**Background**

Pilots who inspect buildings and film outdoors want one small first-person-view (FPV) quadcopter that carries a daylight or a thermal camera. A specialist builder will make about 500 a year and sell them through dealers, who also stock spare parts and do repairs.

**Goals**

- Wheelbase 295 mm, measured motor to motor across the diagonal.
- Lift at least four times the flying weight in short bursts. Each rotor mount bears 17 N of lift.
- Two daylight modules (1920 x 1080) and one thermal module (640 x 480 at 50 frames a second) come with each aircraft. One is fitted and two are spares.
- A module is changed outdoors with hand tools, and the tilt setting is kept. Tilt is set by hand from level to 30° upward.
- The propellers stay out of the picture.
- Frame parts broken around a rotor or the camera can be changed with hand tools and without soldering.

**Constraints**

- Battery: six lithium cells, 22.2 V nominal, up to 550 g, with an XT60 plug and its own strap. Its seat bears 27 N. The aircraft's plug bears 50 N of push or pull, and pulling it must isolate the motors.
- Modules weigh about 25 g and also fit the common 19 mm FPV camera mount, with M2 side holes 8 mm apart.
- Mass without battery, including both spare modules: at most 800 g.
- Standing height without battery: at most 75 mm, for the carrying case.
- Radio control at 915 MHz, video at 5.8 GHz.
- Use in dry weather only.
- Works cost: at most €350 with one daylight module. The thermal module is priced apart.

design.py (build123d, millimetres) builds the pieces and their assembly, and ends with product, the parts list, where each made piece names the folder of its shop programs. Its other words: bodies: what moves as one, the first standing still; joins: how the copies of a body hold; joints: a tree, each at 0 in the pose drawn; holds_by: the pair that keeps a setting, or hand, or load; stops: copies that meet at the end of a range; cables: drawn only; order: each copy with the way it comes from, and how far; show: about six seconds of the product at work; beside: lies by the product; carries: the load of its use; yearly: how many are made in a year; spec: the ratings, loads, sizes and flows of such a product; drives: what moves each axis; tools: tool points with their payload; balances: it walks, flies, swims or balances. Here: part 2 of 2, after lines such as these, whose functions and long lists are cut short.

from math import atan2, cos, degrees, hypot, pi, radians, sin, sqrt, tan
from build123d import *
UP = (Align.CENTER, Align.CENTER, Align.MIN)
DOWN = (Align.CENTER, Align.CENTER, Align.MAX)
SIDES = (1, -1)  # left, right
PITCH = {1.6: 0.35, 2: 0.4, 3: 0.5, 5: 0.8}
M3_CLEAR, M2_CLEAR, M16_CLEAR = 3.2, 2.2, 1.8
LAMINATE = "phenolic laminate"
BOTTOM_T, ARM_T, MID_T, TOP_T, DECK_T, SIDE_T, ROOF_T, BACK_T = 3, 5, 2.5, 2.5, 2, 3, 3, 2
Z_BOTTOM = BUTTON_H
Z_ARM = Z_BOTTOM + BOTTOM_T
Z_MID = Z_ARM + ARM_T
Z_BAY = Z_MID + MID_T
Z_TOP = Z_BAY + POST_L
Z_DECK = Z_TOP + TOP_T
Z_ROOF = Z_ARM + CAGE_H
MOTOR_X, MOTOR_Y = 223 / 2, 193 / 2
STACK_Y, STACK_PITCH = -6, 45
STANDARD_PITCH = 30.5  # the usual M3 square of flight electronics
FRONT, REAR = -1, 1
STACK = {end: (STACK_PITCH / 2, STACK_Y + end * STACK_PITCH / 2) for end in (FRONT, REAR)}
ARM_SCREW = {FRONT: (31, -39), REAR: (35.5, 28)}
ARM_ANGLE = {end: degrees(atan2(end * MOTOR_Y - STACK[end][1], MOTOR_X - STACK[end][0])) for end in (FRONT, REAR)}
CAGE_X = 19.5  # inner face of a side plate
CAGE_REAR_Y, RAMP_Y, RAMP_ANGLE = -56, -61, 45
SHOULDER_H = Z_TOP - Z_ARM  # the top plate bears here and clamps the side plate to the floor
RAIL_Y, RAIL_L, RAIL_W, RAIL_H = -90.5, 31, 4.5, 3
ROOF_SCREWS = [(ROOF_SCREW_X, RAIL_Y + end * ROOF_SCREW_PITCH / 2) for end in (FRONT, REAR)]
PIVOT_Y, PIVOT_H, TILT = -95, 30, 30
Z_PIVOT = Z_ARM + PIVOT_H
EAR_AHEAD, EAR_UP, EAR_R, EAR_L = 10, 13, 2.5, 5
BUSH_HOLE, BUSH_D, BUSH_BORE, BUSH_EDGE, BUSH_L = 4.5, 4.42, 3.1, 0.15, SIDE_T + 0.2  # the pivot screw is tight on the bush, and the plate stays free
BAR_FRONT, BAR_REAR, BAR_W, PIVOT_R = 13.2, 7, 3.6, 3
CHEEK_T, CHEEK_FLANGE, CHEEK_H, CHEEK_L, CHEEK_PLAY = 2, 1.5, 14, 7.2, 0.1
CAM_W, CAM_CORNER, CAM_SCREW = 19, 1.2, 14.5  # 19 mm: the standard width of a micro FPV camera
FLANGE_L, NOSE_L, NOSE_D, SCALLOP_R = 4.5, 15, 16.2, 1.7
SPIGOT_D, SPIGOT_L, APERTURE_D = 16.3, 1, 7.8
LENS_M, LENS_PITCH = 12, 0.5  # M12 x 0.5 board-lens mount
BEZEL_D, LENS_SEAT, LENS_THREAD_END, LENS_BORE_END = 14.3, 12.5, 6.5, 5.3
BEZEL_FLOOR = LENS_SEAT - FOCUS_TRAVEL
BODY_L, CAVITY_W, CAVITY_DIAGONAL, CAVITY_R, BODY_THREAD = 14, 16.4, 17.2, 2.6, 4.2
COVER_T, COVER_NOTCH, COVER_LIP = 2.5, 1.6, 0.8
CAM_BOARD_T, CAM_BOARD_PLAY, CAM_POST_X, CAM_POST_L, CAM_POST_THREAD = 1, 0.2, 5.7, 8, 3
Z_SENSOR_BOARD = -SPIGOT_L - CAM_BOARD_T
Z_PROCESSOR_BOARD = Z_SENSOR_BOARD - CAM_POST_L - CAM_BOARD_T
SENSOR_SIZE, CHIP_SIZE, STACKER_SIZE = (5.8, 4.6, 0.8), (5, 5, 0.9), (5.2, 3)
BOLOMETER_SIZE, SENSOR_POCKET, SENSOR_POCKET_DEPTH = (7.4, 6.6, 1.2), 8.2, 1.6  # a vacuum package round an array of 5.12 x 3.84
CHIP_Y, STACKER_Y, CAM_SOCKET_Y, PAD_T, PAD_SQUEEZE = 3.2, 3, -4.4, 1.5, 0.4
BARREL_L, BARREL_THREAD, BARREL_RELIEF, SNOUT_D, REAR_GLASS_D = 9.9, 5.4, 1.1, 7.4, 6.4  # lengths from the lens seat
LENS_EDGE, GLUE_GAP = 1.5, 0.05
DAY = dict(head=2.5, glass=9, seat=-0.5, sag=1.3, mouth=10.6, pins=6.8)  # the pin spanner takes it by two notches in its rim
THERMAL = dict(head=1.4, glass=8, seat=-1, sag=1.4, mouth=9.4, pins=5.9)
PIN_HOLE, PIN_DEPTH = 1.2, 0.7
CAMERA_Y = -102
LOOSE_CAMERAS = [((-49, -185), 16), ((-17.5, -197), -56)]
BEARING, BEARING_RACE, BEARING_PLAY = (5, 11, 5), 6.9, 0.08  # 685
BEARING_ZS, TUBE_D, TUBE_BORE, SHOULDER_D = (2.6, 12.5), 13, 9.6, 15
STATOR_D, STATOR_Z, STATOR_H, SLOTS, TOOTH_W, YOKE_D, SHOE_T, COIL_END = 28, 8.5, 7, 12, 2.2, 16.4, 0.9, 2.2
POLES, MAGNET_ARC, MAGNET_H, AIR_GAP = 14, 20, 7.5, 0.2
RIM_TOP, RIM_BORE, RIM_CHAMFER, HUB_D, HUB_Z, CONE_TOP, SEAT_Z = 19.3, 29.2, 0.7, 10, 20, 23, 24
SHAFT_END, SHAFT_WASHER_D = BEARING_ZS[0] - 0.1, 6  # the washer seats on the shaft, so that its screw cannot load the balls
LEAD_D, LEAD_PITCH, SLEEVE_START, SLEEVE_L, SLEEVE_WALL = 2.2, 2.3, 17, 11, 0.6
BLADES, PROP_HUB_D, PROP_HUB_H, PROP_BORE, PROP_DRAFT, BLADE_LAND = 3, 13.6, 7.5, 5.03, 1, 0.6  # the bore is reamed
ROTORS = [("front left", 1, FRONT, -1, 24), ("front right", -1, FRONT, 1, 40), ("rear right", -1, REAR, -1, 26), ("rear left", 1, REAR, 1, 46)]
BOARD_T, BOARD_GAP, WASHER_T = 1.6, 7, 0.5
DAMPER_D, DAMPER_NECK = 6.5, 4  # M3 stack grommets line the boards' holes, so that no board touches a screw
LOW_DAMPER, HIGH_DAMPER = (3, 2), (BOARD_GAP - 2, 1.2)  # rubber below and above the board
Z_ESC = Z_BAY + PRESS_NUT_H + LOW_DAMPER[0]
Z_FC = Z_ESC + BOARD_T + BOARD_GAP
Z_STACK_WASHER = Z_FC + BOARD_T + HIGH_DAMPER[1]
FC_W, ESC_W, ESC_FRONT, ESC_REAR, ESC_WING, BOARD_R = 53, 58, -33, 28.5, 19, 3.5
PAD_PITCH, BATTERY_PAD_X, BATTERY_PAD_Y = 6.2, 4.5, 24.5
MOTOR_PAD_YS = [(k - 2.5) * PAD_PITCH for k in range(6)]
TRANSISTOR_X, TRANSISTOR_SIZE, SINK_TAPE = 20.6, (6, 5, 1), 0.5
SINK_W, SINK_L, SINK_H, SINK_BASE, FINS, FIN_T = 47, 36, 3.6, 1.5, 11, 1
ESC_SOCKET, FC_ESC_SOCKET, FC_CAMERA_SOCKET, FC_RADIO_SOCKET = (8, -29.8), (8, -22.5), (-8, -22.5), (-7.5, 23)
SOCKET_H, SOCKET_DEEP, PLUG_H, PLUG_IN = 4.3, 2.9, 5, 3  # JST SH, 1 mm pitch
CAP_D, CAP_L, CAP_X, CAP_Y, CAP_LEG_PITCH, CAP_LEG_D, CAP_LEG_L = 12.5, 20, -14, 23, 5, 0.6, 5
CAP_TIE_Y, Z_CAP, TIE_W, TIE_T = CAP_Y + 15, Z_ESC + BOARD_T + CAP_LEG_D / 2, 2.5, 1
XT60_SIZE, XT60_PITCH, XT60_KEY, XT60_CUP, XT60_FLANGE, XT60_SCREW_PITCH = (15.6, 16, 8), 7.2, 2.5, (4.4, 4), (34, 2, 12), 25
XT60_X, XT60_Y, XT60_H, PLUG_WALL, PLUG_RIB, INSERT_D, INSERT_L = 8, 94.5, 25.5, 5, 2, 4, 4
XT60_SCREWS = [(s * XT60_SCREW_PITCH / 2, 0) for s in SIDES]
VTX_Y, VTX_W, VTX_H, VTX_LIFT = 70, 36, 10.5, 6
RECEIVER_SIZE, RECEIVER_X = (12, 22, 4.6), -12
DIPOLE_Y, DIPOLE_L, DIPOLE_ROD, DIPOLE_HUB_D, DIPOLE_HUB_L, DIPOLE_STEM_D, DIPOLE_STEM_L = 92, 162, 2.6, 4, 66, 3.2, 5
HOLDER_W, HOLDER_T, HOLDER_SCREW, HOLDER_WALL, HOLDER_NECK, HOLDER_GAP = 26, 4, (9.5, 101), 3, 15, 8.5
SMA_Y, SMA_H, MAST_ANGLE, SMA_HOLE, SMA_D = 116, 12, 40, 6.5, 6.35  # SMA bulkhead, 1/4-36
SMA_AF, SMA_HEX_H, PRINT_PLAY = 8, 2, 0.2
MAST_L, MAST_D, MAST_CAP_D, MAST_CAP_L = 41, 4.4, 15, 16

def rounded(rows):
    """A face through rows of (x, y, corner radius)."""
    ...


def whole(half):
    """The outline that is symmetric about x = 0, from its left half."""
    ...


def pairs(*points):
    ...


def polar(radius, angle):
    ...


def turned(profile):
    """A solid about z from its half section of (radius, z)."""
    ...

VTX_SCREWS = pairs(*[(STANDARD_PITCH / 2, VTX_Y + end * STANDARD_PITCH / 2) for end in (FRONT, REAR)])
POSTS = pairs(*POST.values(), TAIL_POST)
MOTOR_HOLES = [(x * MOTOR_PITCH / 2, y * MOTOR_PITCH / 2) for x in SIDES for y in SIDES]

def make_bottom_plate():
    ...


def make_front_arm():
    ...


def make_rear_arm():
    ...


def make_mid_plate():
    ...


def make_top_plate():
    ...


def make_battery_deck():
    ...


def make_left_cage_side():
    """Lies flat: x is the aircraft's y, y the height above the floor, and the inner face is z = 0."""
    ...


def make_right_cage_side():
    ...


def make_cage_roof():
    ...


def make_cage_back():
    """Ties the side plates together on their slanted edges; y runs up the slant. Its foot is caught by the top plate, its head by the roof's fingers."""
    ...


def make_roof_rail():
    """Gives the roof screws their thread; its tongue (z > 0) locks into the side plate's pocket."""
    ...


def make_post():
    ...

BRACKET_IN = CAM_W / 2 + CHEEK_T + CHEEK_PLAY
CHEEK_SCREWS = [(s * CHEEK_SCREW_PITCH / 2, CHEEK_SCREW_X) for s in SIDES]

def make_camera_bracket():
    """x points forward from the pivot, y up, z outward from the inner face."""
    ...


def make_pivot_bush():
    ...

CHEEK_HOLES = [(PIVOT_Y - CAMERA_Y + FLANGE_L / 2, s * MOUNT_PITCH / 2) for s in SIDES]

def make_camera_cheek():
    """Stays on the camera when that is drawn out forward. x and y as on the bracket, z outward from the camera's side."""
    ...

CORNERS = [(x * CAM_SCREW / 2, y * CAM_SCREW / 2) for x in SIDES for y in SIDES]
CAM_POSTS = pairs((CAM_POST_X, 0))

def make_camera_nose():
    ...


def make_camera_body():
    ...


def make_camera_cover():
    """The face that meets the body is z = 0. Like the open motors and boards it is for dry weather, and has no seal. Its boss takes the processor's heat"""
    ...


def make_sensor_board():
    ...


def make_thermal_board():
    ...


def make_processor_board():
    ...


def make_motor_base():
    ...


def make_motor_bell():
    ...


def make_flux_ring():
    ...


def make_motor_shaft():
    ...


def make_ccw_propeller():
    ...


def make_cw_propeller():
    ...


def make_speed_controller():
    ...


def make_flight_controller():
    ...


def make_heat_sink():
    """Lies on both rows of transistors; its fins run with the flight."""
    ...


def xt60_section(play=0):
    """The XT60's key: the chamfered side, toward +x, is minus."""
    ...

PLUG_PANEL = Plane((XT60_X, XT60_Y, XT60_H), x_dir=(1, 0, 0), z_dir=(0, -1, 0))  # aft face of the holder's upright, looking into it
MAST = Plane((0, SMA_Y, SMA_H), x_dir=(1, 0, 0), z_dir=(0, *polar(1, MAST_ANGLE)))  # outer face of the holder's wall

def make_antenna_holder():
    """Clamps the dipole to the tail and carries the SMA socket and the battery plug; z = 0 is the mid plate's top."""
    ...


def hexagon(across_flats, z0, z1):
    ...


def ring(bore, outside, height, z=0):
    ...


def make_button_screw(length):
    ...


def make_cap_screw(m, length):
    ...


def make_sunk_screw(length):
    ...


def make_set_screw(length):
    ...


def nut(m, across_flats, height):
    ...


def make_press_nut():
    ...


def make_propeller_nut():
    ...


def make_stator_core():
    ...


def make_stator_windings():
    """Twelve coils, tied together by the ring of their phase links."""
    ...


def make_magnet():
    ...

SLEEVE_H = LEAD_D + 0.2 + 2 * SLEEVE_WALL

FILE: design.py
def make_lead_sleeve():
    with BuildPart() as sleeve:
        with BuildSketch(Plane((-SLEEVE_START, 0, SLEEVE_H / 2), x_dir=(0, 1, 0), z_dir=(-1, 0, 0))):
            SlotCenterToCenter(2 * LEAD_PITCH, SLEEVE_H)
            SlotCenterToCenter(2 * LEAD_PITCH, SLEEVE_H - 2 * SLEEVE_WALL, mode=Mode.SUBTRACT)
        extrude(amount=SLEEVE_L)
    return sleeve.part


def make_lens_barrel(lens):
    head, neck, thread, front, rear = BEZEL_D / 2 - 0.1, LENS_M / 2 - 0.8 * LENS_PITCH, LENS_M / 2, lens["glass"] / 2, REAR_GLASS_D / 2
    with BuildPart() as barrel:
        add(turned([(lens["mouth"] / 2, lens["head"]), (front, lens["head"] + front - lens["mouth"] / 2), (front, lens["seat"]), (rear, lens["seat"]), (rear, -BARREL_L),
                    (SNOUT_D / 2, -BARREL_L), (SNOUT_D / 2, -BARREL_THREAD), (neck, -BARREL_THREAD), (thread, thread - neck - BARREL_THREAD),
                    (thread, -BARREL_RELIEF), (neck, -BARREL_RELIEF), (neck, 0), (head, 0), (head, lens["head"])]))
        with Locations(*[(0, s * lens["pins"], lens["head"]) for s in SIDES]):
            Cylinder(PIN_HOLE / 2, PIN_DEPTH, align=DOWN, mode=Mode.SUBTRACT)  # for the pin spanner
    return barrel.part


def make_lens_glass(lens):
    front, rear, back, edge = lens["glass"] / 2, REAR_GLASS_D / 2, 0.3 - BARREL_L, lens["seat"] + LENS_EDGE
    with BuildPart() as glass:
        with BuildSketch(Plane.XZ):
            with BuildLine():
                Polyline((0, edge + lens["sag"]), (0, back), (rear, back), (rear, lens["seat"]), (front, lens["seat"]), (front, edge))
                TangentArc((0, edge + lens["sag"]), (front, edge), tangent=(1, 0))
            make_face()
        revolve(axis=Axis.Z)
    return glass.part


def make_damper(below, above):
    """A grommet with so much rubber below and above its board, whose underside is z = 0."""
    flange, neck = DAMPER_D / 2, DAMPER_NECK / 2
    return turned([(1.5, -below), (flange, -below), (flange, 0), (neck, 0), (neck, BOARD_T), (flange, BOARD_T), (flange, BOARD_T + above), (1.5, BOARD_T + above)])


def make_block(length, width, height):
    with BuildPart() as block:
        Box(length, width, height, align=UP)
    return block.part


def make_board_standoff():
    with BuildPart() as standoff:
        add(hexagon(4, 0, CAM_POST_L))
        Cylinder(1, 3, align=DOWN)
        with Locations((0, 0, CAM_POST_L)):
            Cylinder(1, 4, align=DOWN, mode=Mode.SUBTRACT)
    return standoff.part


def make_socket(ways):
    with BuildPart() as socket:
        Box(ways + 2, SOCKET_DEEP, SOCKET_H, align=UP)
        with Locations((0, 0, SOCKET_H)):
            Box(ways + 0.8, SOCKET_DEEP - 1, PLUG_IN, align=DOWN, mode=Mode.SUBTRACT)
    return socket.part


def make_plug(ways):
    with BuildPart() as plug:
        with Locations((0, 0, SOCKET_H)):
            Box(ways + 0.84, SOCKET_DEEP - 0.96, PLUG_IN, align=DOWN)  # 0.04 tight in its socket
            Box(ways + 1.6, SOCKET_DEEP - 0.1, PLUG_H - PLUG_IN, align=UP)
    return plug.part


def make_capacitor():
    """Lies along +y, its legs toward -y."""
    with BuildPart() as can:
        Cylinder(CAP_D / 2, CAP_L, rotation=(-90, 0, 0), align=UP)
        fillet(can.edges().filter_by(GeomType.CIRCLE), 0.8)
        with Locations(*pairs((CAP_LEG_PITCH / 2, 0))):
            Cylinder(CAP_LEG_D / 2, CAP_LEG_L, rotation=(90, 0, 0), align=UP)
    return can.part


def make_battery_plug():
    """The flange bears on z = 0; the mouth opens toward -z, the solder cups point to +z."""
    (wide, thick, high), length, pins = XT60_FLANGE, XT60_SIZE[1], pairs((XT60_PITCH / 2, 0))
    with BuildPart() as plug:
        with BuildSketch():
            RectangleRounded(wide, high, 4)
            with Locations(*XT60_SCREWS):
                Circle(M3_CLEAR / 2, mode=Mode.SUBTRACT)
        extrude(amount=-thick)
        extrude(xt60_section(), length - thick)
        with Locations(*at(pins, length - thick)):
            Cylinder(XT60_CUP[0] / 2, XT60_CUP[1], align=UP)
        with BuildSketch(Plane.XY.offset(-thick)):
            add(xt60_section(-1))
            with Locations(*pins):
                Circle(1.75, mode=Mode.SUBTRACT)
        extrude(amount=length / 2, mode=Mode.SUBTRACT)
    return plug.part


def make_cable_tie(width, height, radius):
    """Round a part of that width, height and top corner radius, and the strip of mid plate under it."""
    loop = lambda out: rounded(whole([(width / 2 + out, -MID_T - out, 0.1 + out), (width / 2 + out, height + out, radius + out)]))
    with BuildPart() as tie:
        with BuildSketch(Plane.YZ):
            add(loop(TIE_T))
            add(loop(0), mode=Mode.SUBTRACT)
        extrude(amount=TIE_W / 2, both=True)
        with Locations((0, 0, height + 0.2)):
            Box(4.7, 5, 3.4, align=UP)
    return tie.part


def make_video_transmitter():
    with BuildPart() as case:
        with BuildSketch():
            RectangleRounded(VTX_W, VTX_W, 1.5)
        extrude(amount=VTX_H)
        chamfer(case.edges().group_by(Axis.Z)[-1], 0.6)
        with Locations((0, 0, VTX_H)):
            with GridLocations(1, 4, 1, 7):
                Box(VTX_W - 6, 1.6, 1.2, align=DOWN, mode=Mode.SUBTRACT)  # cooling grooves
        with GridLocations(STANDARD_PITCH, STANDARD_PITCH, 2, 2):
            Cylinder(3 / 2, 5, align=UP, mode=Mode.SUBTRACT)
    return case.part


def make_receiver():
    with BuildPart() as receiver:
        Box(*RECEIVER_SIZE, align=UP)
        fillet(receiver.edges().filter_by(Axis.Y), 1)
    return receiver.part


def make_dipole():
    half = [(DIPOLE_HUB_D / 2, DIPOLE_HUB_L / 2), (DIPOLE_ROD / 2, DIPOLE_HUB_L / 2 + 0.7), (DIPOLE_ROD / 2, DIPOLE_L / 2 - 3.5), (1.8, DIPOLE_L / 2 - 3.2),
            (1.8, DIPOLE_L / 2 - 0.5), (1.3, DIPOLE_L / 2), (0, DIPOLE_L / 2)]
    with BuildPart() as dipole:
        add(turned(half + [(r, -z) for r, z in half[::-1]]))
        Cylinder(DIPOLE_STEM_D / 2, DIPOLE_STEM_L, rotation=(90, 0, 0), align=UP)
    return dipole.part


SMA_NUT_H, SMA_REACH = 1.8, 7


def make_sma_socket():
    with BuildPart() as socket:
        add(turned([(0, SMA_REACH), (SMA_D / 2, SMA_REACH), (SMA_D / 2, -HOLDER_WALL - 1), (1.8, -HOLDER_WALL - 1), (1.8, -HOLDER_WALL - 5), (0, -HOLDER_WALL - 5)]))
        add(hexagon(SMA_AF, -HOLDER_WALL - SMA_HEX_H, -HOLDER_WALL))
    return socket.part


def make_video_antenna():
    stem, cap = MAST_D / 2, MAST_CAP_D / 2
    with BuildPart() as antenna:
        with Locations((0, 0, MAST_L)):
            Cylinder(cap, MAST_CAP_L, align=UP)
        fillet(antenna.edges().filter_by(GeomType.CIRCLE), 1.5)
        add(turned([(0, SMA_REACH), (3.2, SMA_REACH), (3.2, 13), (stem, 15), (stem, MAST_L - 2), (stem + 1, MAST_L - 1.2), (stem + 1, MAST_L), (0, MAST_L)]))
        add(hexagon(8, SMA_NUT_H + 1, SMA_REACH + 2))
        Cylinder(SMA_D / 2, SMA_REACH, align=UP, mode=Mode.SUBTRACT)
    return antenna.part


# ---------------------------------------------------------------- Places
FLIP = Rot(180, 0, 0)
MOTORS = [Location((side * MOTOR_X, end * MOTOR_Y, Z_MID), (0, 0, ARM_ANGLE[end] if side > 0 else 180 - ARM_ANGLE[end])) for _, side, end, _, _ in ROTORS]
BELLS = [Location(place.position, (0, 0, rotor[4])) for place, rotor in zip(MOTORS, ROTORS)]
CAMERAS = [Location((0, CAMERA_Y, Z_PIVOT), (90, 0, 0))] + [Location((x, y, CAM_W / 2), (0, 0, heading)) * Rot(90, 0, 0) for (x, y), heading in LOOSE_CAMERAS]
SIDE_PLANE = Plane((0, 0, Z_ARM), x_dir=(0, 1, 0), z_dir=(1, 0, 0))
ON_ESC, ON_FC = Pos(0, STACK_Y, Z_ESC + BOARD_T), Pos(0, STACK_Y, Z_FC + BOARD_T)
WIDE_SOCKETS = [ON_ESC * Pos(*ESC_SOCKET), ON_FC * Pos(*FC_ESC_SOCKET), ON_FC * Pos(*FC_RADIO_SOCKET)]
NARROW_SOCKETS = [camera * Pos(0, CAM_SOCKET_Y, Z_PROCESSOR_BOARD) * FLIP for camera in CAMERAS] + [ON_FC * Pos(*FC_CAMERA_SOCKET)]
ON_MAST, ON_PANEL = Pos(0, 0, Z_BAY) * MAST.location, Pos(0, 0, Z_BAY) * PLUG_PANEL.location
TRANSISTORS = [(side * TRANSISTOR_X, y) for side in SIDES for y in MOTOR_PAD_YS]


def at(points, z, turn=Location()):
    return [Pos(x, y, z) * turn for x, y in points]


def each(places, *offsets):
    return [place * offset for place in places for offset in offsets]


def mount(x):
    """Both sides of the camera mount at x from the centre: origin on the pivot axis, x forward, z outward."""
    return [Plane((side * x, PIVOT_Y, Z_PIVOT), x_dir=(0, -1, 0), z_dir=(side, 0, 0)).location for side in SIDES]


def arm_place(index):
    """A right arm is a left one turned over."""
    return MOTORS[index] * (Pos(0, 0, -ARM_T) if ROTORS[index][1] > 0 else FLIP)


def copies(part, places):
    return [place * part for place in places]


if __name__ == "__main__":
    screw_6, screw_8, screw_12 = (make_button_screw(length) for length in (6, 8, 12))
    cover_z, stack_screws = -BODY_L, pairs(*STACK.values())
    propeller_places = each(BELLS, Pos(0, 0, SEAT_Z + PROP_HUB_H / 2))
    assembly = Compound(children=[
        Pos(0, 0, Z_BOTTOM) * make_bottom_plate(),  # Bottom plate-1
        *copies(make_front_arm(), map(arm_place, (0, 1))),  # Front arm
        *copies(make_rear_arm(), map(arm_place, (2, 3))),  # Rear arm
        Pos(0, 0, Z_MID) * make_mid_plate(),  # Mid plate-1
        *copies(make_press_nut(), at(pairs(*ARM_SCREW.values()), Z_BOTTOM, FLIP) + at(stack_screws, Z_BAY) + at(pairs(HOLDER_SCREW), Z_MID, FLIP)),  # Press nut
        *copies(screw_12, at(pairs(*ARM_SCREW.values()), Z_BAY)),  # Arm screw
        *copies(make_button_screw(30), at(stack_screws, Z_BOTTOM, FLIP)),  # Stack screw
        *copies(make_post(), at(POSTS, Z_BAY, Rot(0, 0, 30))),  # Post
        *copies(make_button_screw(16), at(POSTS[:4], Z_BOTTOM, FLIP)),  # Long post screw
        *copies(screw_8, at(POSTS, Z_DECK) + at(POSTS[4:], Z_MID, FLIP)),  # Post screw
        Pos(0, 0, Z_TOP) * make_top_plate(),  # Top plate-1
        Pos(0, 0, Z_DECK) * make_battery_deck(),  # Battery deck-1
        SIDE_PLANE.offset(CAGE_X).location * make_left_cage_side(),  # Left cage side-1
        SIDE_PLANE.offset(-CAGE_X).location * make_right_cage_side(),  # Right cage side-1
        *copies(make_roof_rail(), [Plane((side * CAGE_X, RAIL_Y, Z_ROOF), x_dir=(0, side, 0), z_dir=(side, 0, 0)).location for side in SIDES]),  # Roof rail
        Location((0, RAMP_Y, Z_ARM + SHOULDER_H), (0, 0, 180)) * Rot(RAMP_ANGLE, 0, 0) * make_cage_back(),  # Cage back-1
        Pos(0, 0, Z_ROOF) * make_cage_roof(),  # Cage roof-1
        *copies(screw_6, at(pairs(*ROOF_SCREWS), Z_ROOF + ROOF_T)),  # Roof screw
        *copies(make_camera_bracket(), mount(BRACKET_IN)),  # Camera bracket
        *copies(make_camera_cheek(), mount(CAM_W / 2)),  # Camera cheek
        *copies(make_pivot_bush(), each(mount(CAGE_X + BUSH_L), FLIP)),  # Pivot bush
        *copies(screw_8, mount(CAGE_X + BUSH_L)),  # Pivot screw
        *copies(screw_8, [place * Pos(EAR_AHEAD, side * EAR_UP) for place, side in zip(mount(CAGE_X + SIDE_T), SIDES)]),  # Clamp screw
        *copies(make_set_screw(4), [place * Pos(EAR_AHEAD, -side * EAR_UP) * FLIP for place, side in zip(mount(CAGE_X - 4), SIDES)]),  # Friction screw
        *copies(make_sunk_screw(5), each(mount(CAM_W / 2), *at(CHEEK_HOLES, CHEEK_T))),  # Cheek screw
        *copies(make_cap_screw(1.6, 5), each(mount(0), *[Location((BAR_FRONT, y, x), (0, 90, 0)) for y, x in CHEEK_SCREWS])),  # Release screw
        *copies(make_camera_nose(), CAMERAS),  # Camera nose
        *copies(make_camera_body(), CAMERAS),  # Camera body
        *copies(make_camera_cover(), each(CAMERAS, Pos(0, 0, cover_z))),  # Camera cover
        *copies(make_cap_screw(1.6, 8), each(CAMERAS, *at(CORNERS, FLANGE_L))),  # Nose screw
        *copies(make_cap_screw(1.6, 4), each(CAMERAS, *at(CORNERS, cover_z - COVER_T + COVER_NOTCH, FLIP))),  # Cover screw
        *copies(make_lens_barrel(DAY), each(CAMERAS[:2], Pos(0, 0, LENS_SEAT))),  # Day lens barrel
        *copies(make_lens_glass(DAY), each(CAMERAS[:2], Pos(0, 0, LENS_SEAT))),  # Day lens glass
        *copies(make_block(*SENSOR_SIZE), each(CAMERAS[:2], Pos(0, 0, -SPIGOT_L))),  # Day sensor
        *copies(make_sensor_board(), each(CAMERAS[:2], Pos(0, 0, Z_SENSOR_BOARD))),  # Sensor board
        CAMERAS[2] * Pos(0, 0, LENS_SEAT) * make_lens_barrel(THERMAL),  # Thermal lens barrel-1
        CAMERAS[2] * Pos(0, 0, LENS_SEAT) * make_lens_glass(THERMAL),  # Thermal lens glass-1
        CAMERAS[2] * Pos(0, 0, -SPIGOT_L) * make_block(*BOLOMETER_SIZE),  # Thermal sensor-1
        CAMERAS[2] * Pos(0, 0, Z_SENSOR_BOARD) * make_thermal_board(),  # Thermal board-1
        *copies(make_board_standoff(), each(CAMERAS, *at(CAM_POSTS, Z_SENSOR_BOARD, FLIP * Rot(0, 0, 30)))),  # Board standoff
        *copies(make_block(*STACKER_SIZE, CAM_POST_L), each(CAMERAS, Pos(0, STACKER_Y, Z_SENSOR_BOARD) * FLIP)),  # Board stacker
        *copies(make_processor_board(), each(CAMERAS, Pos(0, 0, Z_PROCESSOR_BOARD))),  # Processor board
        *copies(make_block(*CHIP_SIZE), each(CAMERAS, Pos(0, CHIP_Y, Z_PROCESSOR_BOARD) * FLIP)),  # Video processor
        *copies(make_block(*CHIP_SIZE[:2], PAD_T), each(CAMERAS, Pos(0, CHIP_Y, Z_PROCESSOR_BOARD - CHIP_SIZE[2]) * FLIP)),  # Thermal pad
        *copies(make_cap_screw(2, 4), each(CAMERAS, *at(CAM_POSTS, Z_PROCESSOR_BOARD, FLIP))),  # Board screw
        *copies(make_motor_base(), MOTORS),  # Motor base
        *copies(make_cap_screw(3, 8), each(MOTORS, *at(MOTOR_HOLES, -ARM_T, FLIP))),  # Motor screw
        *copies(make_stator_core(), MOTORS),  # Stator core
        *copies(make_stator_windings(), MOTORS),  # Stator windings
        *copies(make_lead_sleeve(), MOTORS),  # Lead sleeve
        *copies(ring(BEARING_RACE + BEARING_PLAY, *BEARING[1:]), each(MOTORS, *[Pos(0, 0, z) for z in BEARING_ZS])),  # Bearing outer ring
        *copies(ring(BEARING[0], BEARING_RACE, BEARING[2]), each(BELLS, *[Pos(0, 0, z) for z in BEARING_ZS])),  # Bearing inner ring
        *copies(make_motor_shaft(), BELLS),  # Motor shaft
        *copies(make_motor_bell(), BELLS),  # Motor bell
        *copies(make_flux_ring(), BELLS),  # Flux ring
        *copies(make_magnet(), each(BELLS, *PolarLocations(0, POLES))),  # Magnet
        *copies(ring(M3_CLEAR, SHAFT_WASHER_D, WASHER_T), each(BELLS, Pos(0, 0, SHAFT_END - WASHER_T))),  # Shaft washer
        *copies(screw_6, each(BELLS, Pos(0, 0, SHAFT_END - WASHER_T) * FLIP)),  # Shaft screw
        *copies(make_cw_propeller(), propeller_places[::2]),  # CW propeller
        *copies(make_ccw_propeller(), propeller_places[1::2]),  # CCW propeller
        *copies(make_propeller_nut(), each(BELLS, Pos(0, 0, SEAT_Z + PROP_HUB_H))),  # Propeller nut
        *copies(make_damper(*LOW_DAMPER), at(stack_screws, Z_ESC)),  # Low damper
        Pos(0, STACK_Y, Z_ESC) * make_speed_controller(),  # Speed controller-1
        *copies(make_block(*TRANSISTOR_SIZE), each([ON_ESC], *at(TRANSISTORS, 0))),  # High-side transistor
        *copies(make_block(TRANSISTOR_SIZE[0] - 0.5, SINK_L, SINK_TAPE), each([ON_ESC], *at(pairs((TRANSISTOR_X, 0)), TRANSISTOR_SIZE[2]))),  # Sink tape
        ON_ESC * Pos(0, 0, TRANSISTOR_SIZE[2] + SINK_TAPE) * make_heat_sink(),  # Heat sink-1
        *copies(make_damper(*HIGH_DAMPER), at(stack_screws, Z_FC)),  # High damper
        Pos(0, STACK_Y, Z_FC) * make_flight_controller(),  # Flight controller-1
        *copies(ring(M3_CLEAR, 7, WASHER_T), at(stack_screws, Z_STACK_WASHER)),  # Stack washer
        *copies(nut(3, 5.5, 2.4), at(stack_screws, Z_STACK_WASHER + WASHER_T)),  # Stack nut
        *copies(make_socket(8), WIDE_SOCKETS),  # Wide socket
        *copies(make_plug(8), WIDE_SOCKETS),  # Wide plug
        *copies(make_socket(4), NARROW_SOCKETS),  # Narrow socket
        *copies(make_plug(4), NARROW_SOCKETS[::3]),  # Narrow plug
        Pos(CAP_X, CAP_Y, Z_CAP) * make_capacitor(),  # Capacitor-1
        Location((CAP_X, CAP_TIE_Y, Z_BAY), (0, 0, 90)) * make_cable_tie(CAP_D, Z_CAP + CAP_D / 2 - Z_BAY, CAP_D / 2 - 0.05),  # Capacitor tie-1
        ON_PANEL * make_battery_plug(),  # Battery plug-1
        *copies(ring(3, INSERT_D, INSERT_L, -INSERT_L), each([ON_PANEL], *at(XT60_SCREWS, 0, FLIP))),  # Plug insert
        *copies(screw_6, each([ON_PANEL], *at(XT60_SCREWS, -XT60_FLANGE[1], FLIP))),  # Plug screw
        Pos(RECEIVER_X, VTX_Y, Z_BAY) * make_receiver(),  # Receiver-1
        *copies(ring(M3_CLEAR, 6, VTX_LIFT), at(VTX_SCREWS, Z_BAY)),  # Transmitter spacer
        Pos(0, VTX_Y, Z_BAY + VTX_LIFT) * make_video_transmitter(),  # Video transmitter-1
        *copies(screw_12, at(VTX_SCREWS, Z_MID, FLIP)),  # Transmitter screw
        Location((0, DIPOLE_Y, Z_BAY + DIPOLE_HUB_D / 2), (0, 90, 0)) * make_dipole(),  # Receiver antenna-1
        Pos(0, 0, Z_BAY) * make_antenna_holder(),  # Antenna holder-1
        *copies(screw_8, at(pairs(HOLDER_SCREW), Z_BAY + HOLDER_T)),  # Holder screw
        ON_MAST * Rot(0, 0, 30) * make_sma_socket(),  # SMA socket-1
        ON_MAST * nut(SMA_D, 8, SMA_NUT_H),  # SMA nut-1
        ON_MAST * make_video_antenna(),  # Video antenna-1
    ])


# ---------------------------------------------------------------- Product
def named(piece, *numbers):
    return [f"{piece}-{n}" for n in numbers]


def of_unit(index, **counts):
    """The copies in one motor or camera, from their counts in each: of_unit(1, Motor_screw=4)."""
    return [name for piece, n in counts.items() for name in named(piece.replace("_", " "), *range(index * n + 1, index * n + n + 1))]


def made(name, material, finish, **more):
    return {name: {"folder": name.lower().replace(" ", "_"), "material": material, "finish": finish, **more}}


def bought(name, what, finish, material=None, grams=None, **more):
    return {name: {"bought": what, "finish": finish, **({"material": material, "grams": grams} if material else {}), **more}}


def thread(male, d, z0, z1, x=0, y=0, pitch=None):
    return {"male": male, "d": d, "pitch": pitch or PITCH[d], "from": [x, y, z0], "to": [x, y, z1]}


CARBON, BLACK, BRIGHT, GREY, STEEL = "#2c2c2e plastic", "#232325 anodised", "aluminium", "#454547 anodised", "stainless steel"
AL6061, AL7075, STATOR, SMA_PITCH = "aluminium 6061-T6", "aluminium 7075-T6", "wound stator 2807, 12 slots, 1300 KV, 25.2 V 45 A, three 18 AWG leads", 25.4 / 36
DAY_LENS = "M12 x 0.5 board lens, f 2.1 mm, F2.0, six elements with IR-cut filter, 2 megapixels, image circle 6 mm, back focus 3 mm"
THERMAL_LENS = "M12 x 0.5 long-wave infrared lens, f 4.1 mm, F1.2, athermal, for 640 x 480 at 8 um, image circle 6.6 mm, back focus 2.7 mm"
LENS_THREAD = [thread(True, LENS_M, -BARREL_RELIEF, -BARREL_THREAD, pitch=LENS_PITCH)]

PIECES = [
    *[made(name, LAMINATE, CARBON) for name in ("Bottom plate", "Front arm", "Rear arm", "Mid plate", "Top plate", "Battery deck", "Left cage side", "Right cage side", "Cage back", "Cage roof")],
    made("Post", AL6061, "#8c8a86 anodised"), made("Roof rail", AL6061, BLACK), made("Camera bracket", AL6061, BRIGHT), made("Camera cheek", AL6061, BRIGHT),
    made("Pivot bush", "brass C360", "brass"),
    made("Camera nose", AL6061, GREY, threads=[thread(False, LENS_M, BEZEL_FLOOR, LENS_THREAD_END, pitch=LENS_PITCH)]),
    made("Camera body", AL6061, GREY), made("Camera cover", AL6061, GREY),
    *[made(name, "FR4", "#1c5a32 plastic") for name in ("Sensor board", "Thermal board", "Processor board")],
    *[made(name, "FR4", "#1e1e1e plastic") for name in ("Speed controller", "Flight controller")], made("Heat sink", AL6061, BLACK),
    made("Motor base", AL7075, BLACK), made("Motor bell", AL6061, BLACK), made("Flux ring", "mild steel S235", "#232325 paint"), made("Motor shaft", "stainless steel 420", STEEL),
    *[made(name, "PC", "#7e7e80 plastic") for name in ("CW propeller", "CCW propeller")],
    made("Antenna holder", "PA12", "black plastic"),
    *[bought(name, f"ISO7380 M3x{length}", STEEL) for length, names in {6: ("Roof screw", "Shaft screw", "Plug screw"), 8: ("Post screw", "Pivot screw", "Clamp screw", "Holder screw"),
                                                                       12: ("Arm screw", "Transmitter screw"), 16: ("Long post screw",), 30: ("Stack screw",)}.items() for name in names],
    bought("Motor screw", "ISO4762 M3x8", STEEL), bought("Friction screw", "ISO4026 M3x4", STEEL), bought("Cheek screw", "ISO10642 M2x5", STEEL), bought("Release screw", "ISO4762 M1.6x5", STEEL),
    bought("Nose screw", "ISO4762 M1.6x8", "blackened steel"), bought("Cover screw", "ISO4762 M1.6x4", "blackened steel"), bought("Board screw", "ISO4762 M2x4", STEEL),
    bought("Press nut", "CLINCH M3", STEEL),  # in laminate it is the knurled, broaching kind of the same size
    bought("Stack nut", "ISO4032 M3", STEEL), bought("Stack washer", "NYLON M3", "#c9b36a plastic"),
    bought("Shaft washer", "small washer 3.2 x 6 x 0.5, brass", "brass", "brass", 0.086),
    bought("Bearing outer ring", "BEARING 685", "steel"), bought("Bearing inner ring", "BEARING 685", "steel"),
    bought("Propeller nut", "flanged nylon-insert lock nut M5", STEEL, "steel", 1.9, threads=[thread(False, 5, 0, 7.3)]),
    bought("Stator core", STATOR, "#3c4a44 paint", "electrical steel", 11.5), bought("Stator windings", STATOR, "copper", "copper", 11),
    bought("Magnet", "arc magnet N52SH, 7.5 x 5.1 x 1.0", "nickel", "neodymium", 0.3),
    bought("Lead sleeve", "heat-shrink sleeve 6 mm", "black rubber", "polyolefin", 0.15),
    bought("Day lens barrel", DAY_LENS, BLACK, "aluminium", 1.7, threads=LENS_THREAD), bought("Day lens glass", DAY_LENS, "clear glass", "glass", 1.1),
    bought("Thermal lens barrel", THERMAL_LENS, BLACK, "aluminium", 1.5, threads=LENS_THREAD), bought("Thermal lens glass", THERMAL_LENS, "chrome", "germanium", 1.5),
    bought("Day sensor", "CMOS image sensor chip 1920 x 1080, 2.2 um, MIPI CSI-2, 1.8 V logic", "#303848 plastic", "silicon", 0.05),
    bought("Thermal sensor", "microbolometer sensor chip 640 x 480, 8 um, 50 Hz, shutterless, with bias and correction on the chip, 1.8 V logic", "#303848 plastic", "silicon", 0.14),
    bought("Video processor", "video processor chip, QFN-32, 3.3 V 0.4 W", "black plastic", "epoxy", 0.07),
    bought("Thermal pad", "self-adhesive thermal pad 5 x 5 x 1.5", "#7f9cc0 plastic", "silicone", 0.09),
    bought("Board stacker", "board-to-board connector pair, 2 x 5 ways, 1 mm pitch, 8 mm high", "black plastic", "LCP", 0.3),
    bought("Board standoff", "male-female hexagon standoff M2 x 8 + 3, 4 across flats, brass", "brass", "brass", 0.92, threads=[thread(True, 2, 0, -3), thread(False, 2, CAM_POST_L, CAM_POST_L - 4)]),
    bought("Low damper", "silicone stack grommet M3 x 6.6, for a 4 mm hole in a 1.6 mm board", "black rubber", "silicone", 0.16, flexible=True),
    bought("High damper", "silicone stack grommet M3 x 7.8, for a 4 mm hole in a 1.6 mm board", "black rubber", "silicone", 0.2, flexible=True),
    bought("High-side transistor", "transistor chip CSD18502Q5B, 40 V 100 A, SON 5 x 6", "black plastic", "epoxy", 0.09),
    bought("Sink tape", "self-adhesive thermal pad 36 x 5.5 x 0.5, insulating, sticky on both sides", "#303032 plastic", "acrylic foam", 0.15),
    bought("Wide socket", "JST SH socket, 8 ways", "#e3d3b0 plastic", "PA9T", 0.15), bought("Wide plug", "JST SH plug, 8 ways", "#efe8d8 plastic", "PBT", 0.1),
    bought("Narrow socket", "JST SH socket, 4 ways", "#e3d3b0 plastic", "PA9T", 0.1), bought("Narrow plug", "JST SH plug, 4 ways", "#efe8d8 plastic", "PBT", 0.06),
    bought("Capacitor", "electrolytic capacitor 1000 uF 35 V, low ESR", "black plastic", "aluminium", 3.8),
    bought("Battery plug", "XT60E-M panel battery plug, 60 A steady, 180 A peak", "#2a2a2c plastic", "nylon and brass", 4.6), bought("Plug insert", "INSERT M3x4", "brass"),
    bought("Capacitor tie", "cable tie 2.5 x 100, nylon, 80 N", "black plastic", "pa66", 0.2, flexible=True),
    bought("Receiver", "radio receiver module 915 MHz, 5 V 0.5 W, in shrink sleeve", "#3a3a3c plastic", "FR4", 2),
    bought("Transmitter spacer", "round spacer M3 x 6, bore 3.2, outside 6, nylon", "black plastic", "pa6", 0.138),
    bought("Video transmitter", "video transmitter module 5.8 GHz, 10 V 5 W, 30.5 mm mount", "#303032 paint", "aluminium", 22,
           threads=[thread(False, 3, 0, 5, x, y - VTX_Y) for x, y in VTX_SCREWS]),
    bought("Receiver antenna", "T dipole antenna 915 MHz with coaxial lead", "black plastic", "TPU", 3.4),
    bought("SMA socket", "SMA bulkhead socket with pigtail", "brass", "brass", 3, threads=[thread(True, SMA_D, -HOLDER_WALL, SMA_REACH, pitch=SMA_PITCH)]),
    bought("SMA nut", "SMA bulkhead nut 1/4-36", "brass", "brass", 0.4, threads=[thread(False, SMA_D, 0, SMA_NUT_H, pitch=SMA_PITCH)]),
    bought("Video antenna", "video antenna 5.8 GHz, circular polarised, SMA plug", "#2a2a2c plastic", "PC and brass", 8, threads=[thread(False, SMA_D, SMA_NUT_H + 1, SMA_REACH, pitch=SMA_PITCH)]),
]

ABOVE, BELOW, AHEAD, BEHIND, LEFT, RIGHT = (0, 0, 1), (0, 0, -1), (0, -1, 0), (0, 1, 0), (1, 0, 0), (-1, 0, 0)
PROPELLERS = ["CW propeller-1", "CCW propeller-1", "CW propeller-2", "CCW propeller-2"]
OPTICS = [[f"{piece}-{n}" for piece in (f"{kind} lens barrel", f"{kind} lens glass", f"{kind} sensor", board)]
          for kind, board, n in (("Day", "Sensor board", 1), ("Day", "Sensor board", 2), ("Thermal", "Thermal board", 1))]
HIGH_SIDES = named("High-side transistor", *range(1, len(TRANSISTORS) + 1))
IN_CAMERA = dict(Camera_nose=1, Camera_body=1, Camera_cover=1, Nose_screw=4, Cover_screw=4, Board_standoff=2, Board_stacker=1, Processor_board=1,
                 Video_processor=1, Thermal_pad=1, Board_screw=2, Narrow_socket=1)
IN_ROTOR = dict(Bearing_inner_ring=2, Motor_shaft=1, Motor_bell=1, Flux_ring=1, Magnet=POLES, Shaft_washer=1, Shaft_screw=1, Propeller_nut=1)
IN_MOUNT = dict(Camera_bracket=2, Camera_cheek=2, Pivot_bush=2, Pivot_screw=2, Clamp_screw=2, Friction_screw=2, Cheek_screw=4, Release_screw=4, Narrow_plug=1)


def put(what, way=None, travel=20, **more):
    return {"put": [what] if isinstance(what, str) else what, **({"from": list(way), "travel": travel} if way else {}), **more}


def group(name, way, travel, *steps):
    return [{"group": name, "steps": list(steps)}, put("@" + name, way, travel)]


def motor_joins(i):
    base, shaft, bell, flux_ring, core = of_unit(i, Motor_base=1, Motor_shaft=1, Motor_bell=1, Flux_ring=1, Stator_core=1)
    return [[core, base, "glue"], [bell, shaft, "press"], [flux_ring, bell, "glue"], *[[c, flux_ring, "glue"] for c in of_unit(i, Magnet=POLES)],
            *[[c, base, "press"] for c in of_unit(i, Bearing_outer_ring=2)], *[[c, shaft, "press"] for c in of_unit(i, Bearing_inner_ring=2)]]


def camera_joins(i):
    barrel, glass, sensor, sensor_board = OPTICS[i]
    stacker, board, chip, socket = of_unit(i, Board_stacker=1, Processor_board=1, Video_processor=1, Narrow_socket=1)
    return [[glass, barrel, "glue"], [barrel, *of_unit(i, Camera_nose=1), "glue"], [sensor, sensor_board, "solder"], [stacker, sensor_board, "solder"],
            *[[c, board, "solder"] for c in (stacker, chip, socket)], [*of_unit(i, Thermal_pad=1), chip, "glue"]]


def motor_steps(i):
    one = lambda **counts: of_unit(i, **counts)
    low, high = zip(one(Bearing_outer_ring=2), one(Bearing_inner_ring=2))
    # Once its glue has cured, each bell is spun on a balancing machine and trimmed to G6.3 with epoxy putty between the magnets
    bell = group(f"bell {i + 1}", ABOVE, 25, put(one(Motor_shaft=1)), put(one(Motor_bell=1), ABOVE), put(one(Flux_ring=1), BELOW), put(one(Magnet=POLES), BELOW))
    # The shaft goes into the upper bearing while a tube backs its inner ring through the base. The lower bearing follows under a flat punch that bears on both its rings,
    # with the shaft's tip and the foot's lobes backed, so that no press loads the balls.
    return group(f"motor {i + 1}", ABOVE, 20, put(one(Motor_base=1)), put(list(high), ABOVE, 10), put(one(Stator_core=1, Stator_windings=1), ABOVE),
                 *bell, put(list(low), BELOW, 10), put(one(Shaft_washer=1), BELOW, 10), put(one(Shaft_screw=1), BELOW, 10))


def camera_steps(i):
    one = lambda **counts: of_unit(i, **counts)
    barrel, glass, sensor, sensor_board = OPTICS[i]
    out = Plane(CAMERAS[i]).z_dir
    return [put(one(Camera_nose=1)), put([barrel, glass], out, 15),
            *group(f"sensor board {i + 1}", -out, 10, put(sensor_board), put(sensor, out, 5), put(one(Board_stacker=1), -out, 5)),
            put(one(Board_standoff=2), -out, 15),
            *group(f"processor board {i + 1}", -out, 10, put(one(Processor_board=1)), put(one(Video_processor=1, Narrow_socket=1), -out, 8)),
            put(one(Board_screw=2), -out, 10), put(one(Thermal_pad=1), -out, 8), put(one(Camera_body=1), -out), put(one(Nose_screw=4), out),
            put(one(Camera_cover=1), -out, 10), put(one(Cover_screw=4), -out, 10)]


def side_steps(n, way, plate):
    inward = [-c for c in way]
    return [*group(f"bracket {n}", BEHIND, 40, put(f"Camera bracket-{n}"), put(f"Friction screw-{n}", inward, 8)), put(of_unit(n - 1, Release_screw=2), AHEAD),
            *group(f"cage side {n}", way, 20, put(plate), put(f"Roof rail-{n}", inward, 8)), put(f"Pivot bush-{n}", way, 6),
            put([f"Pivot screw-{n}", f"Clamp screw-{n}"], way, 12)]


ORDER = [
    put("Bottom plate-1"), put(named("Press nut", 1, 2, 3, 4), BELOW, 5),
    *[put(name, ABOVE) for name in named("Front arm", 1, 2) + named("Rear arm", 1, 2)],
    *group("mid plate", ABOVE, 20, put("Mid plate-1"), put(named("Press nut", 5, 6, 7, 8), ABOVE, 5), put(named("Press nut", 9, 10), BELOW, 5)),
    put(of_unit(0, Arm_screw=4), ABOVE), put(of_unit(0, Stack_screw=4), BELOW, 35),
    *[step for i in range(4) for step in motor_steps(i)], put(of_unit(0, Motor_screw=16), BELOW, 12),
    put(of_unit(0, Lead_sleeve=4), ABOVE),  # shrunk on the leads, and comes with its motor
    *group("speed controller", ABOVE, 25, put("Speed controller-1"), put(["Wide socket-1", "Capacitor-1", *HIGH_SIDES], ABOVE, 10),
           put(of_unit(0, Sink_tape=2), ABOVE, 5), put("Heat sink-1", ABOVE, 10), put(of_unit(0, Low_damper=4), BELOW, 8)),
    put("Capacitor tie-1", in_place="tied"),
    *group("flight controller", ABOVE, 15, put("Flight controller-1"), put(["Wide socket-2", "Wide socket-3", "Narrow socket-4"], ABOVE, 10), put(of_unit(0, High_damper=4), BELOW, 8)),
    put(of_unit(0, Stack_washer=4), ABOVE, 10), put(of_unit(0, Stack_nut=4), ABOVE, 10),
    put("Receiver-1", ABOVE), put(of_unit(0, Transmitter_spacer=4), ABOVE), put("Video transmitter-1", ABOVE), put(of_unit(0, Transmitter_screw=4), BELOW),
    put("Receiver antenna-1", ABOVE),
    *group("antenna holder", ABOVE, 25, put("Antenna holder-1"), put("SMA socket-1", -MAST.z_dir, 11), put("SMA nut-1", MAST.z_dir, 10),
           put(of_unit(0, Plug_insert=2), BEHIND, 6), put("Battery plug-1", BEHIND, 20), put(of_unit(0, Plug_screw=2), BEHIND, 8)),
    put(named("Holder screw", 1, 2), ABOVE), put("Video antenna-1", MAST.z_dir, 10),
    *group("cage", ABOVE, 60, *camera_steps(0), put("Narrow plug-1", BEHIND, 8),
           *[step for n, way in ((1, LEFT), (2, RIGHT)) for step in (put(f"Camera cheek-{n}", way, 10), put(of_unit(n - 1, Cheek_screw=2), way, 10))],
           *side_steps(1, LEFT, "Left cage side-1"), *side_steps(2, RIGHT, "Right cage side-1")),
    put(["Narrow plug-2", *named("Wide plug", 1, 2, 3)], ABOVE, 10),
    put(of_unit(0, Post=6), ABOVE), put(of_unit(0, Long_post_screw=4) + named("Post screw", 7, 8), BELOW),
    put("Cage back-1", (0, *polar(1, 90 - RAMP_ANGLE)), 10), put("Top plate-1", ABOVE), put(of_unit(0, Post_screw=6), ABOVE), put("Battery deck-1", ABOVE),
    put("Cage roof-1", ABOVE), put(of_unit(0, Roof_screw=4), ABOVE),
    put(PROPELLERS, ABOVE), put(of_unit(0, Propeller_nut=4), ABOVE),
    *[step for i in (1, 2) for step in group(f"spare camera {i}", ABOVE, 25, *camera_steps(i))],
]

# Where the middle lead of a motor passes over the mid plate: place, heading in the plan, height above the plate
LEAD_BEND = {FRONT: ((39.5, -33), 116, 1.3), REAR: ((38, 21), 242, 2)}


def cable(d, finish, *through):
    return {"d": d, "finish": finish, "through": [[rest[0] if rest else "frame", list(point), list(way)] for point, way, *rest in through]}


def motor_lead(side, end, k):
    """From the windings through the sleeve and along the arm, up to its pad; k = -1, 0, 1 counts toward the body's waist."""
    along = Location((MOTOR_X, end * MOTOR_Y, Z_MID), (0, 0, ARM_ANGLE[end]))
    inward = -Plane(along).x_dir
    on = lambda distance, height: (along * Pos(-distance, -end * k * LEAD_PITCH, height)).position
    place, heading, height = LEAD_BEND[end]
    bend = Vector(*place, Z_BAY + height) + Vector(*polar(k * LEAD_PITCH, heading + end * 90))
    pad = Vector(ESC_W / 2, STACK_Y + end * MOTOR_PAD_YS[4 - k], Z_ESC + BOARD_T / 2)
    points = [(on(9.5, STATOR_Z - COIL_END), inward + Vector(0, 0, -1.3)), (on(SLEEVE_START + 1, SLEEVE_H / 2), inward), (on(SLEEVE_START + SLEEVE_L, SLEEVE_H / 2), inward),
              (on(40, LEAD_D / 2 + 0.05), inward), (on(66, LEAD_D / 2 + 0.05), inward), (on(84, MID_T + 1), inward + Vector(0, -end * 0.15, 0.12)),
              (bend, Vector(*polar(1, heading))), (pad, Vector(-0.65, -end * 0.55, 0.5))]
    return cable(LEAD_D, "black rubber", *[((side * p.X, p.Y, p.Z), (side * w.X, w.Y, w.Z)) for p, w in points])


def battery_lead(s, finish):
    """From the plug's solder cup over the transmitter and down to the pad. s = 1: the chamfered side, minus; s = -1: the square side, plus."""
    cup = (ON_PANEL * Pos(s * XT60_PITCH / 2, 0, XT60_SIZE[1] - XT60_FLANGE[1] + XT60_CUP[1])).position
    pad = Vector(s * BATTERY_PAD_X, STACK_Y + BATTERY_PAD_Y, Z_ESC + BOARD_T + BATTERY_LEAD_D / 2)
    high, low = Vector(cup.X, VTX_FRONT + 5, cup.Z), pad + Vector(0, 4, 0)
    slant = (low - high).normalized()
    return cable(BATTERY_LEAD_D, finish, (cup, AHEAD), (high, AHEAD), ((high + low) / 2, 2 * slant.dot(Vector(AHEAD)) * slant - Vector(AHEAD)), (low, AHEAD), (pad, AHEAD))


def loom(wires, *through):
    """Wires side by side across the aircraft, at the plugs' pitch."""
    return [cable(WIRE_D, "black rubber", *[(Vector(point) + Vector(k - (wires - 1) / 2, 0, 0), *rest) for point, *rest in through]) for k in range(wires)]


def plug_end(socket, x=0):
    return (socket * Pos(x, 0, SOCKET_H + PLUG_H - PLUG_IN)).position


WIRE_D, BATTERY_LEAD_D, Z_HARNESS = 0.8, 4.2, Z_TOP - 5.5  # 30 AWG and 12 AWG
VTX_FRONT, VTX_REAR, Z_RECEIVER = VTX_Y - VTX_W / 2, VTX_Y + VTX_W / 2, Z_BAY + RECEIVER_SIZE[2] / 2
# Supply rails
#   Battery, 22.2 V (25.2 full), 9 A in a hover and 92 A at full throttle: XT60 plug, two 12 AWG leads, speed controller with the 1000 uF capacitor.
#   At the drives' rated 4 x 25 A the board's 3 oz planes rise 22 K in still air, and each of its four 3 W shunts takes 0.3 W (1 W at the peak of 4 x 45 A).
#   Transistors, copper and shunts then lose 17 W, which warms the board and its heat sink (88 cm2) by 26 K in the propellers' wash.
#   The XT60 bears 60 A steadily and more in bursts: the flight controller's current limit holds the mean of the four motors' sum to that.
#   Gate drive, 10 V 0.1 A, and logic, 3.3 V 0.1 A: regulators on the speed controller.
#   10 V 1 A for the video transmitter, 5 V 1 A for camera and receiver, 3.3 V 0.3 A for the controller, its sensors and the on-screen display: regulators on
#   the flight controller, which takes the battery's voltage through a 1 A fuse and the eight-wire link. The camera's boards make their own 3.3, 2.8, 1.8 and 1.2 V.
# Loads and inputs
#   Each motor, 23 A with this propeller and 45 A at most: a bridge of six 40 V transistors, three 18 AWG leads. The same leads sense its position and brake it.
#   Throttle signals and the shunts' current reading (amplified to 6.25 mV an ampere): eight-wire link. Gyro, accelerometer, barometer and USB with its TVS array: on the flight controller.
# Camera, receiver and transmitter: four wires each from the flight controller, which writes voltage. Antennas: coaxial leads.
#   Stop: the radio's disarm command or its failsafe turns all bridges off; pulling the XT60 plug isolates them. The motors beep in place of a buzzer.
#   As on all such aircraft the motors' rail has no fuse. Each motor's processor reads the shunts and cuts its duty above 180 A in all,
#   and turns its bridge off when a jammed motor gives no back voltage.
CABLES = [
    *[motor_lead(side, end, k) for _, side, end, _, _ in ROTORS for k in (-1, 0, 1)],
    battery_lead(1, "black rubber"), battery_lead(-1, "red rubber"),
    *loom(8, (plug_end(WIDE_SOCKETS[0]), ABOVE), (plug_end(WIDE_SOCKETS[0]) + Vector(0, 0, Z_FC - Z_ESC), ABOVE),
          ((plug_end(WIDE_SOCKETS[1]) + Vector(0, (ESC_SOCKET[1] - FC_ESC_SOCKET[1]) / 2, (FC_ESC_SOCKET[1] - ESC_SOCKET[1]) / 2)), BEHIND), (plug_end(WIDE_SOCKETS[1]), BELOW)),
    # A service loop lies in the cage: the lead is 120 long, and lets a module's plug come 15 clear of the cage's mouth
    *loom(4, (plug_end(NARROW_SOCKETS[3]), ABOVE), ((-8, -35, Z_HARNESS), AHEAD), ((-8, -66, Z_HARNESS), AHEAD), ((-8, -72, 34), BELOW), ((-7.5, -64, 27), (0, 1, -0.3)),
          ((-7, -56, 18), BELOW), ((-5, -65, 9), AHEAD), ((-2, -74, 17), ABOVE), ((0, -76, 25), (0, -0.4, 1)), (plug_end(NARROW_SOCKETS[0]), AHEAD, "camera")),
    *loom(4, (plug_end(WIDE_SOCKETS[2], 2), ABOVE), ((-5.2, 24, Z_HARNESS), BEHIND), ((-5, 39, 33), (0, 0.7, -0.7)), ((-5, VTX_FRONT, 25), BEHIND)),
    *loom(4, (plug_end(WIDE_SOCKETS[2], -2), ABOVE), ((-9.5, 24, Z_HARNESS), BEHIND), ((-9, 47, 22), BELOW), ((-9, 53.5, Z_RECEIVER), BEHIND),
          ((-9, VTX_Y - RECEIVER_SIZE[1] / 2, Z_RECEIVER), BEHIND)),
    cable(1.4, "black rubber", ((-15, VTX_REAR, 26.5), (-0.2, 1, -0.2)), ((-12, 95.5, 22.5), (0.8, 0.5, -0.35)), ((-3, 100, 18.2), (0.6, 0.7, -0.3)), ((0, 105.5, 16.8), BEHIND),
          ((ON_MAST * Pos(0, 0, -HOLDER_WALL - 5)).position, MAST.z_dir)),
    cable(1.1, "black rubber", ((RECEIVER_X + RECEIVER_SIZE[0] / 2, 78, Z_RECEIVER), LEFT), ((0, 84, Z_BAY + DIPOLE_HUB_D / 2), BEHIND), ((0, DIPOLE_Y - DIPOLE_STEM_L, Z_BAY + DIPOLE_HUB_D / 2), BEHIND)),
]

TORQUE_PER_AMP = 60 / (2 * pi * 1300)  # N m/A at 1300 rpm/V
TOP_SPEED = 24500 * 6  # degrees a second under load at 22.2 V: 0.16 N m, 23 A and 14 N of thrust a rotor, against 11.6 N of weight with the battery


def spin(turns):
    return {name: hand * 360 * turns for name, _, _, hand, _ in ROTORS}


product = {
    "name": "FPV quadcopter with exchangeable camera modules",
    "yearly": 500,
    "pieces": {name: entry for piece in PIECES for name, entry in piece.items()},
    "bodies": {"frame": ["Bottom plate-1"],
               **{f"{rotor[0]} rotor": of_unit(i, **IN_ROTOR) + [PROPELLERS[i]] for i, rotor in enumerate(ROTORS)},
               "camera": of_unit(0, **IN_CAMERA, **IN_MOUNT) + OPTICS[0]},
    "joins": [*[[f"Press nut-{n}", "Bottom plate-1" if n <= 4 else "Mid plate-1", "press"] for n in range(1, 11)],
              *[[f"Pivot screw-{n}", f"Camera bracket-{n}", "glue"] for n in (1, 2)],
              *[[f"{a}-{n}", f"{b}-{n}", "glue"] for a, b in (("Shaft screw", "Motor shaft"), ("Stack nut", "Stack screw")) for n in (1, 2, 3, 4)],
              ["Battery deck-1", "Top plate-1", "glue"],
              ["Roof rail-1", "Left cage side-1", "glue"], ["Roof rail-2", "Right cage side-1", "glue"],
              *[join for i in range(4) for join in motor_joins(i)], *[join for i in range(3) for join in camera_joins(i)],
              *[[c, "Speed controller-1", "solder"] for c in ("Wide socket-1", "Capacitor-1", *HIGH_SIDES)],
              *[[f"Sink tape-{1 + k // len(MOTOR_PAD_YS)}", c, "glue"] for k, c in enumerate(HIGH_SIDES)], *[[c, "Heat sink-1", "glue"] for c in of_unit(0, Sink_tape=2)],
              *[[c, "Flight controller-1", "solder"] for c in ("Wide socket-2", "Wide socket-3", "Narrow socket-4")],
              # The plugs hold by their own friction locks and pull out by hand
              *[[f"Wide plug-{n}", f"Wide socket-{n}", "press"] for n in (1, 2, 3)], ["Narrow plug-1", "Narrow socket-1", "press"], ["Narrow plug-2", "Narrow socket-4", "press"],
              ["Receiver-1", "Mid plate-1", "glue"],  # double-sided tape
              *[[c, "Antenna holder-1", "press"] for c in of_unit(0, Plug_insert=2)],
              *[["Capacitor tie-1", c, "tie"] for c in ("Capacitor-1", "Mid plate-1")]],
    "joints": [*[{"name": rotor[0], "type": "hinge", "on": "frame", "moves": f"{rotor[0]} rotor", "at": list(place.position + Vector(0, 0, STATOR_Z)), "axis": ABOVE} for rotor, place in zip(ROTORS, MOTORS)],
               {"name": "camera tilt", "type": "hinge", "on": "frame", "moves": "camera", "at": [0, PIVOT_Y, Z_PIVOT], "axis": RIGHT, "range": [0, TILT],
                "holds_by": ["Clamp screw-1", "Left cage side-1"]}],  # the right side clamps and stops alike
    "stops": [{"joint": "camera tilt", "at": angle, "between": ["Clamp screw-1", "Left cage side-1"]} for angle in (0, TILT)],
    "drives": [{"joint": rotor[0], "by": of_unit(i, Stator_core=1, Flux_ring=1), "rated": round(25 * TORQUE_PER_AMP, 2), "peak": round(45 * TORQUE_PER_AMP, 2), "speed": TOP_SPEED, "brake": False}
               for i, rotor in enumerate(ROTORS)],
    "tools": [{"on": "Camera nose-1", "at": [0, CAMERA_Y - NOSE_L, Z_PIVOT], "payload_kg": 0.025},
              {"on": "Battery deck-1", "at": [0, 0, Z_DECK + DECK_T], "payload_kg": 0.55}],  # the battery, which brings its own strap
    "balances": True,  # it flies
    "beside": named("Camera body", 2, 3),  # spares, not plugged in
    "carries": [{"on": ["Battery deck-1"], "newtons": 27}],  # a 550 g battery at full thrust, 5 g
    "cables": CABLES,
    "order": ORDER,
    "show": [{"move": {"camera tilt": TILT}, "seconds": 1.2}, {"move": spin(2), "seconds": 1.2}, {"move": {**spin(10), "camera tilt": 10}, "seconds": 2.6, "steady": True},
             {"move": {**spin(12), "camera tilt": 0}, "seconds": 1.2}],
    "spec": {"grams": 610, "volts": 22.2, "loads": [*[{"on": f"Motor base-{n}", "newtons": 17, "way": ABOVE} for n in (1, 2, 3, 4)],
                                                    *[{"on": "Battery plug-1", "newtons": 50, "way": way} for way in (AHEAD, BEHIND)]]},
}
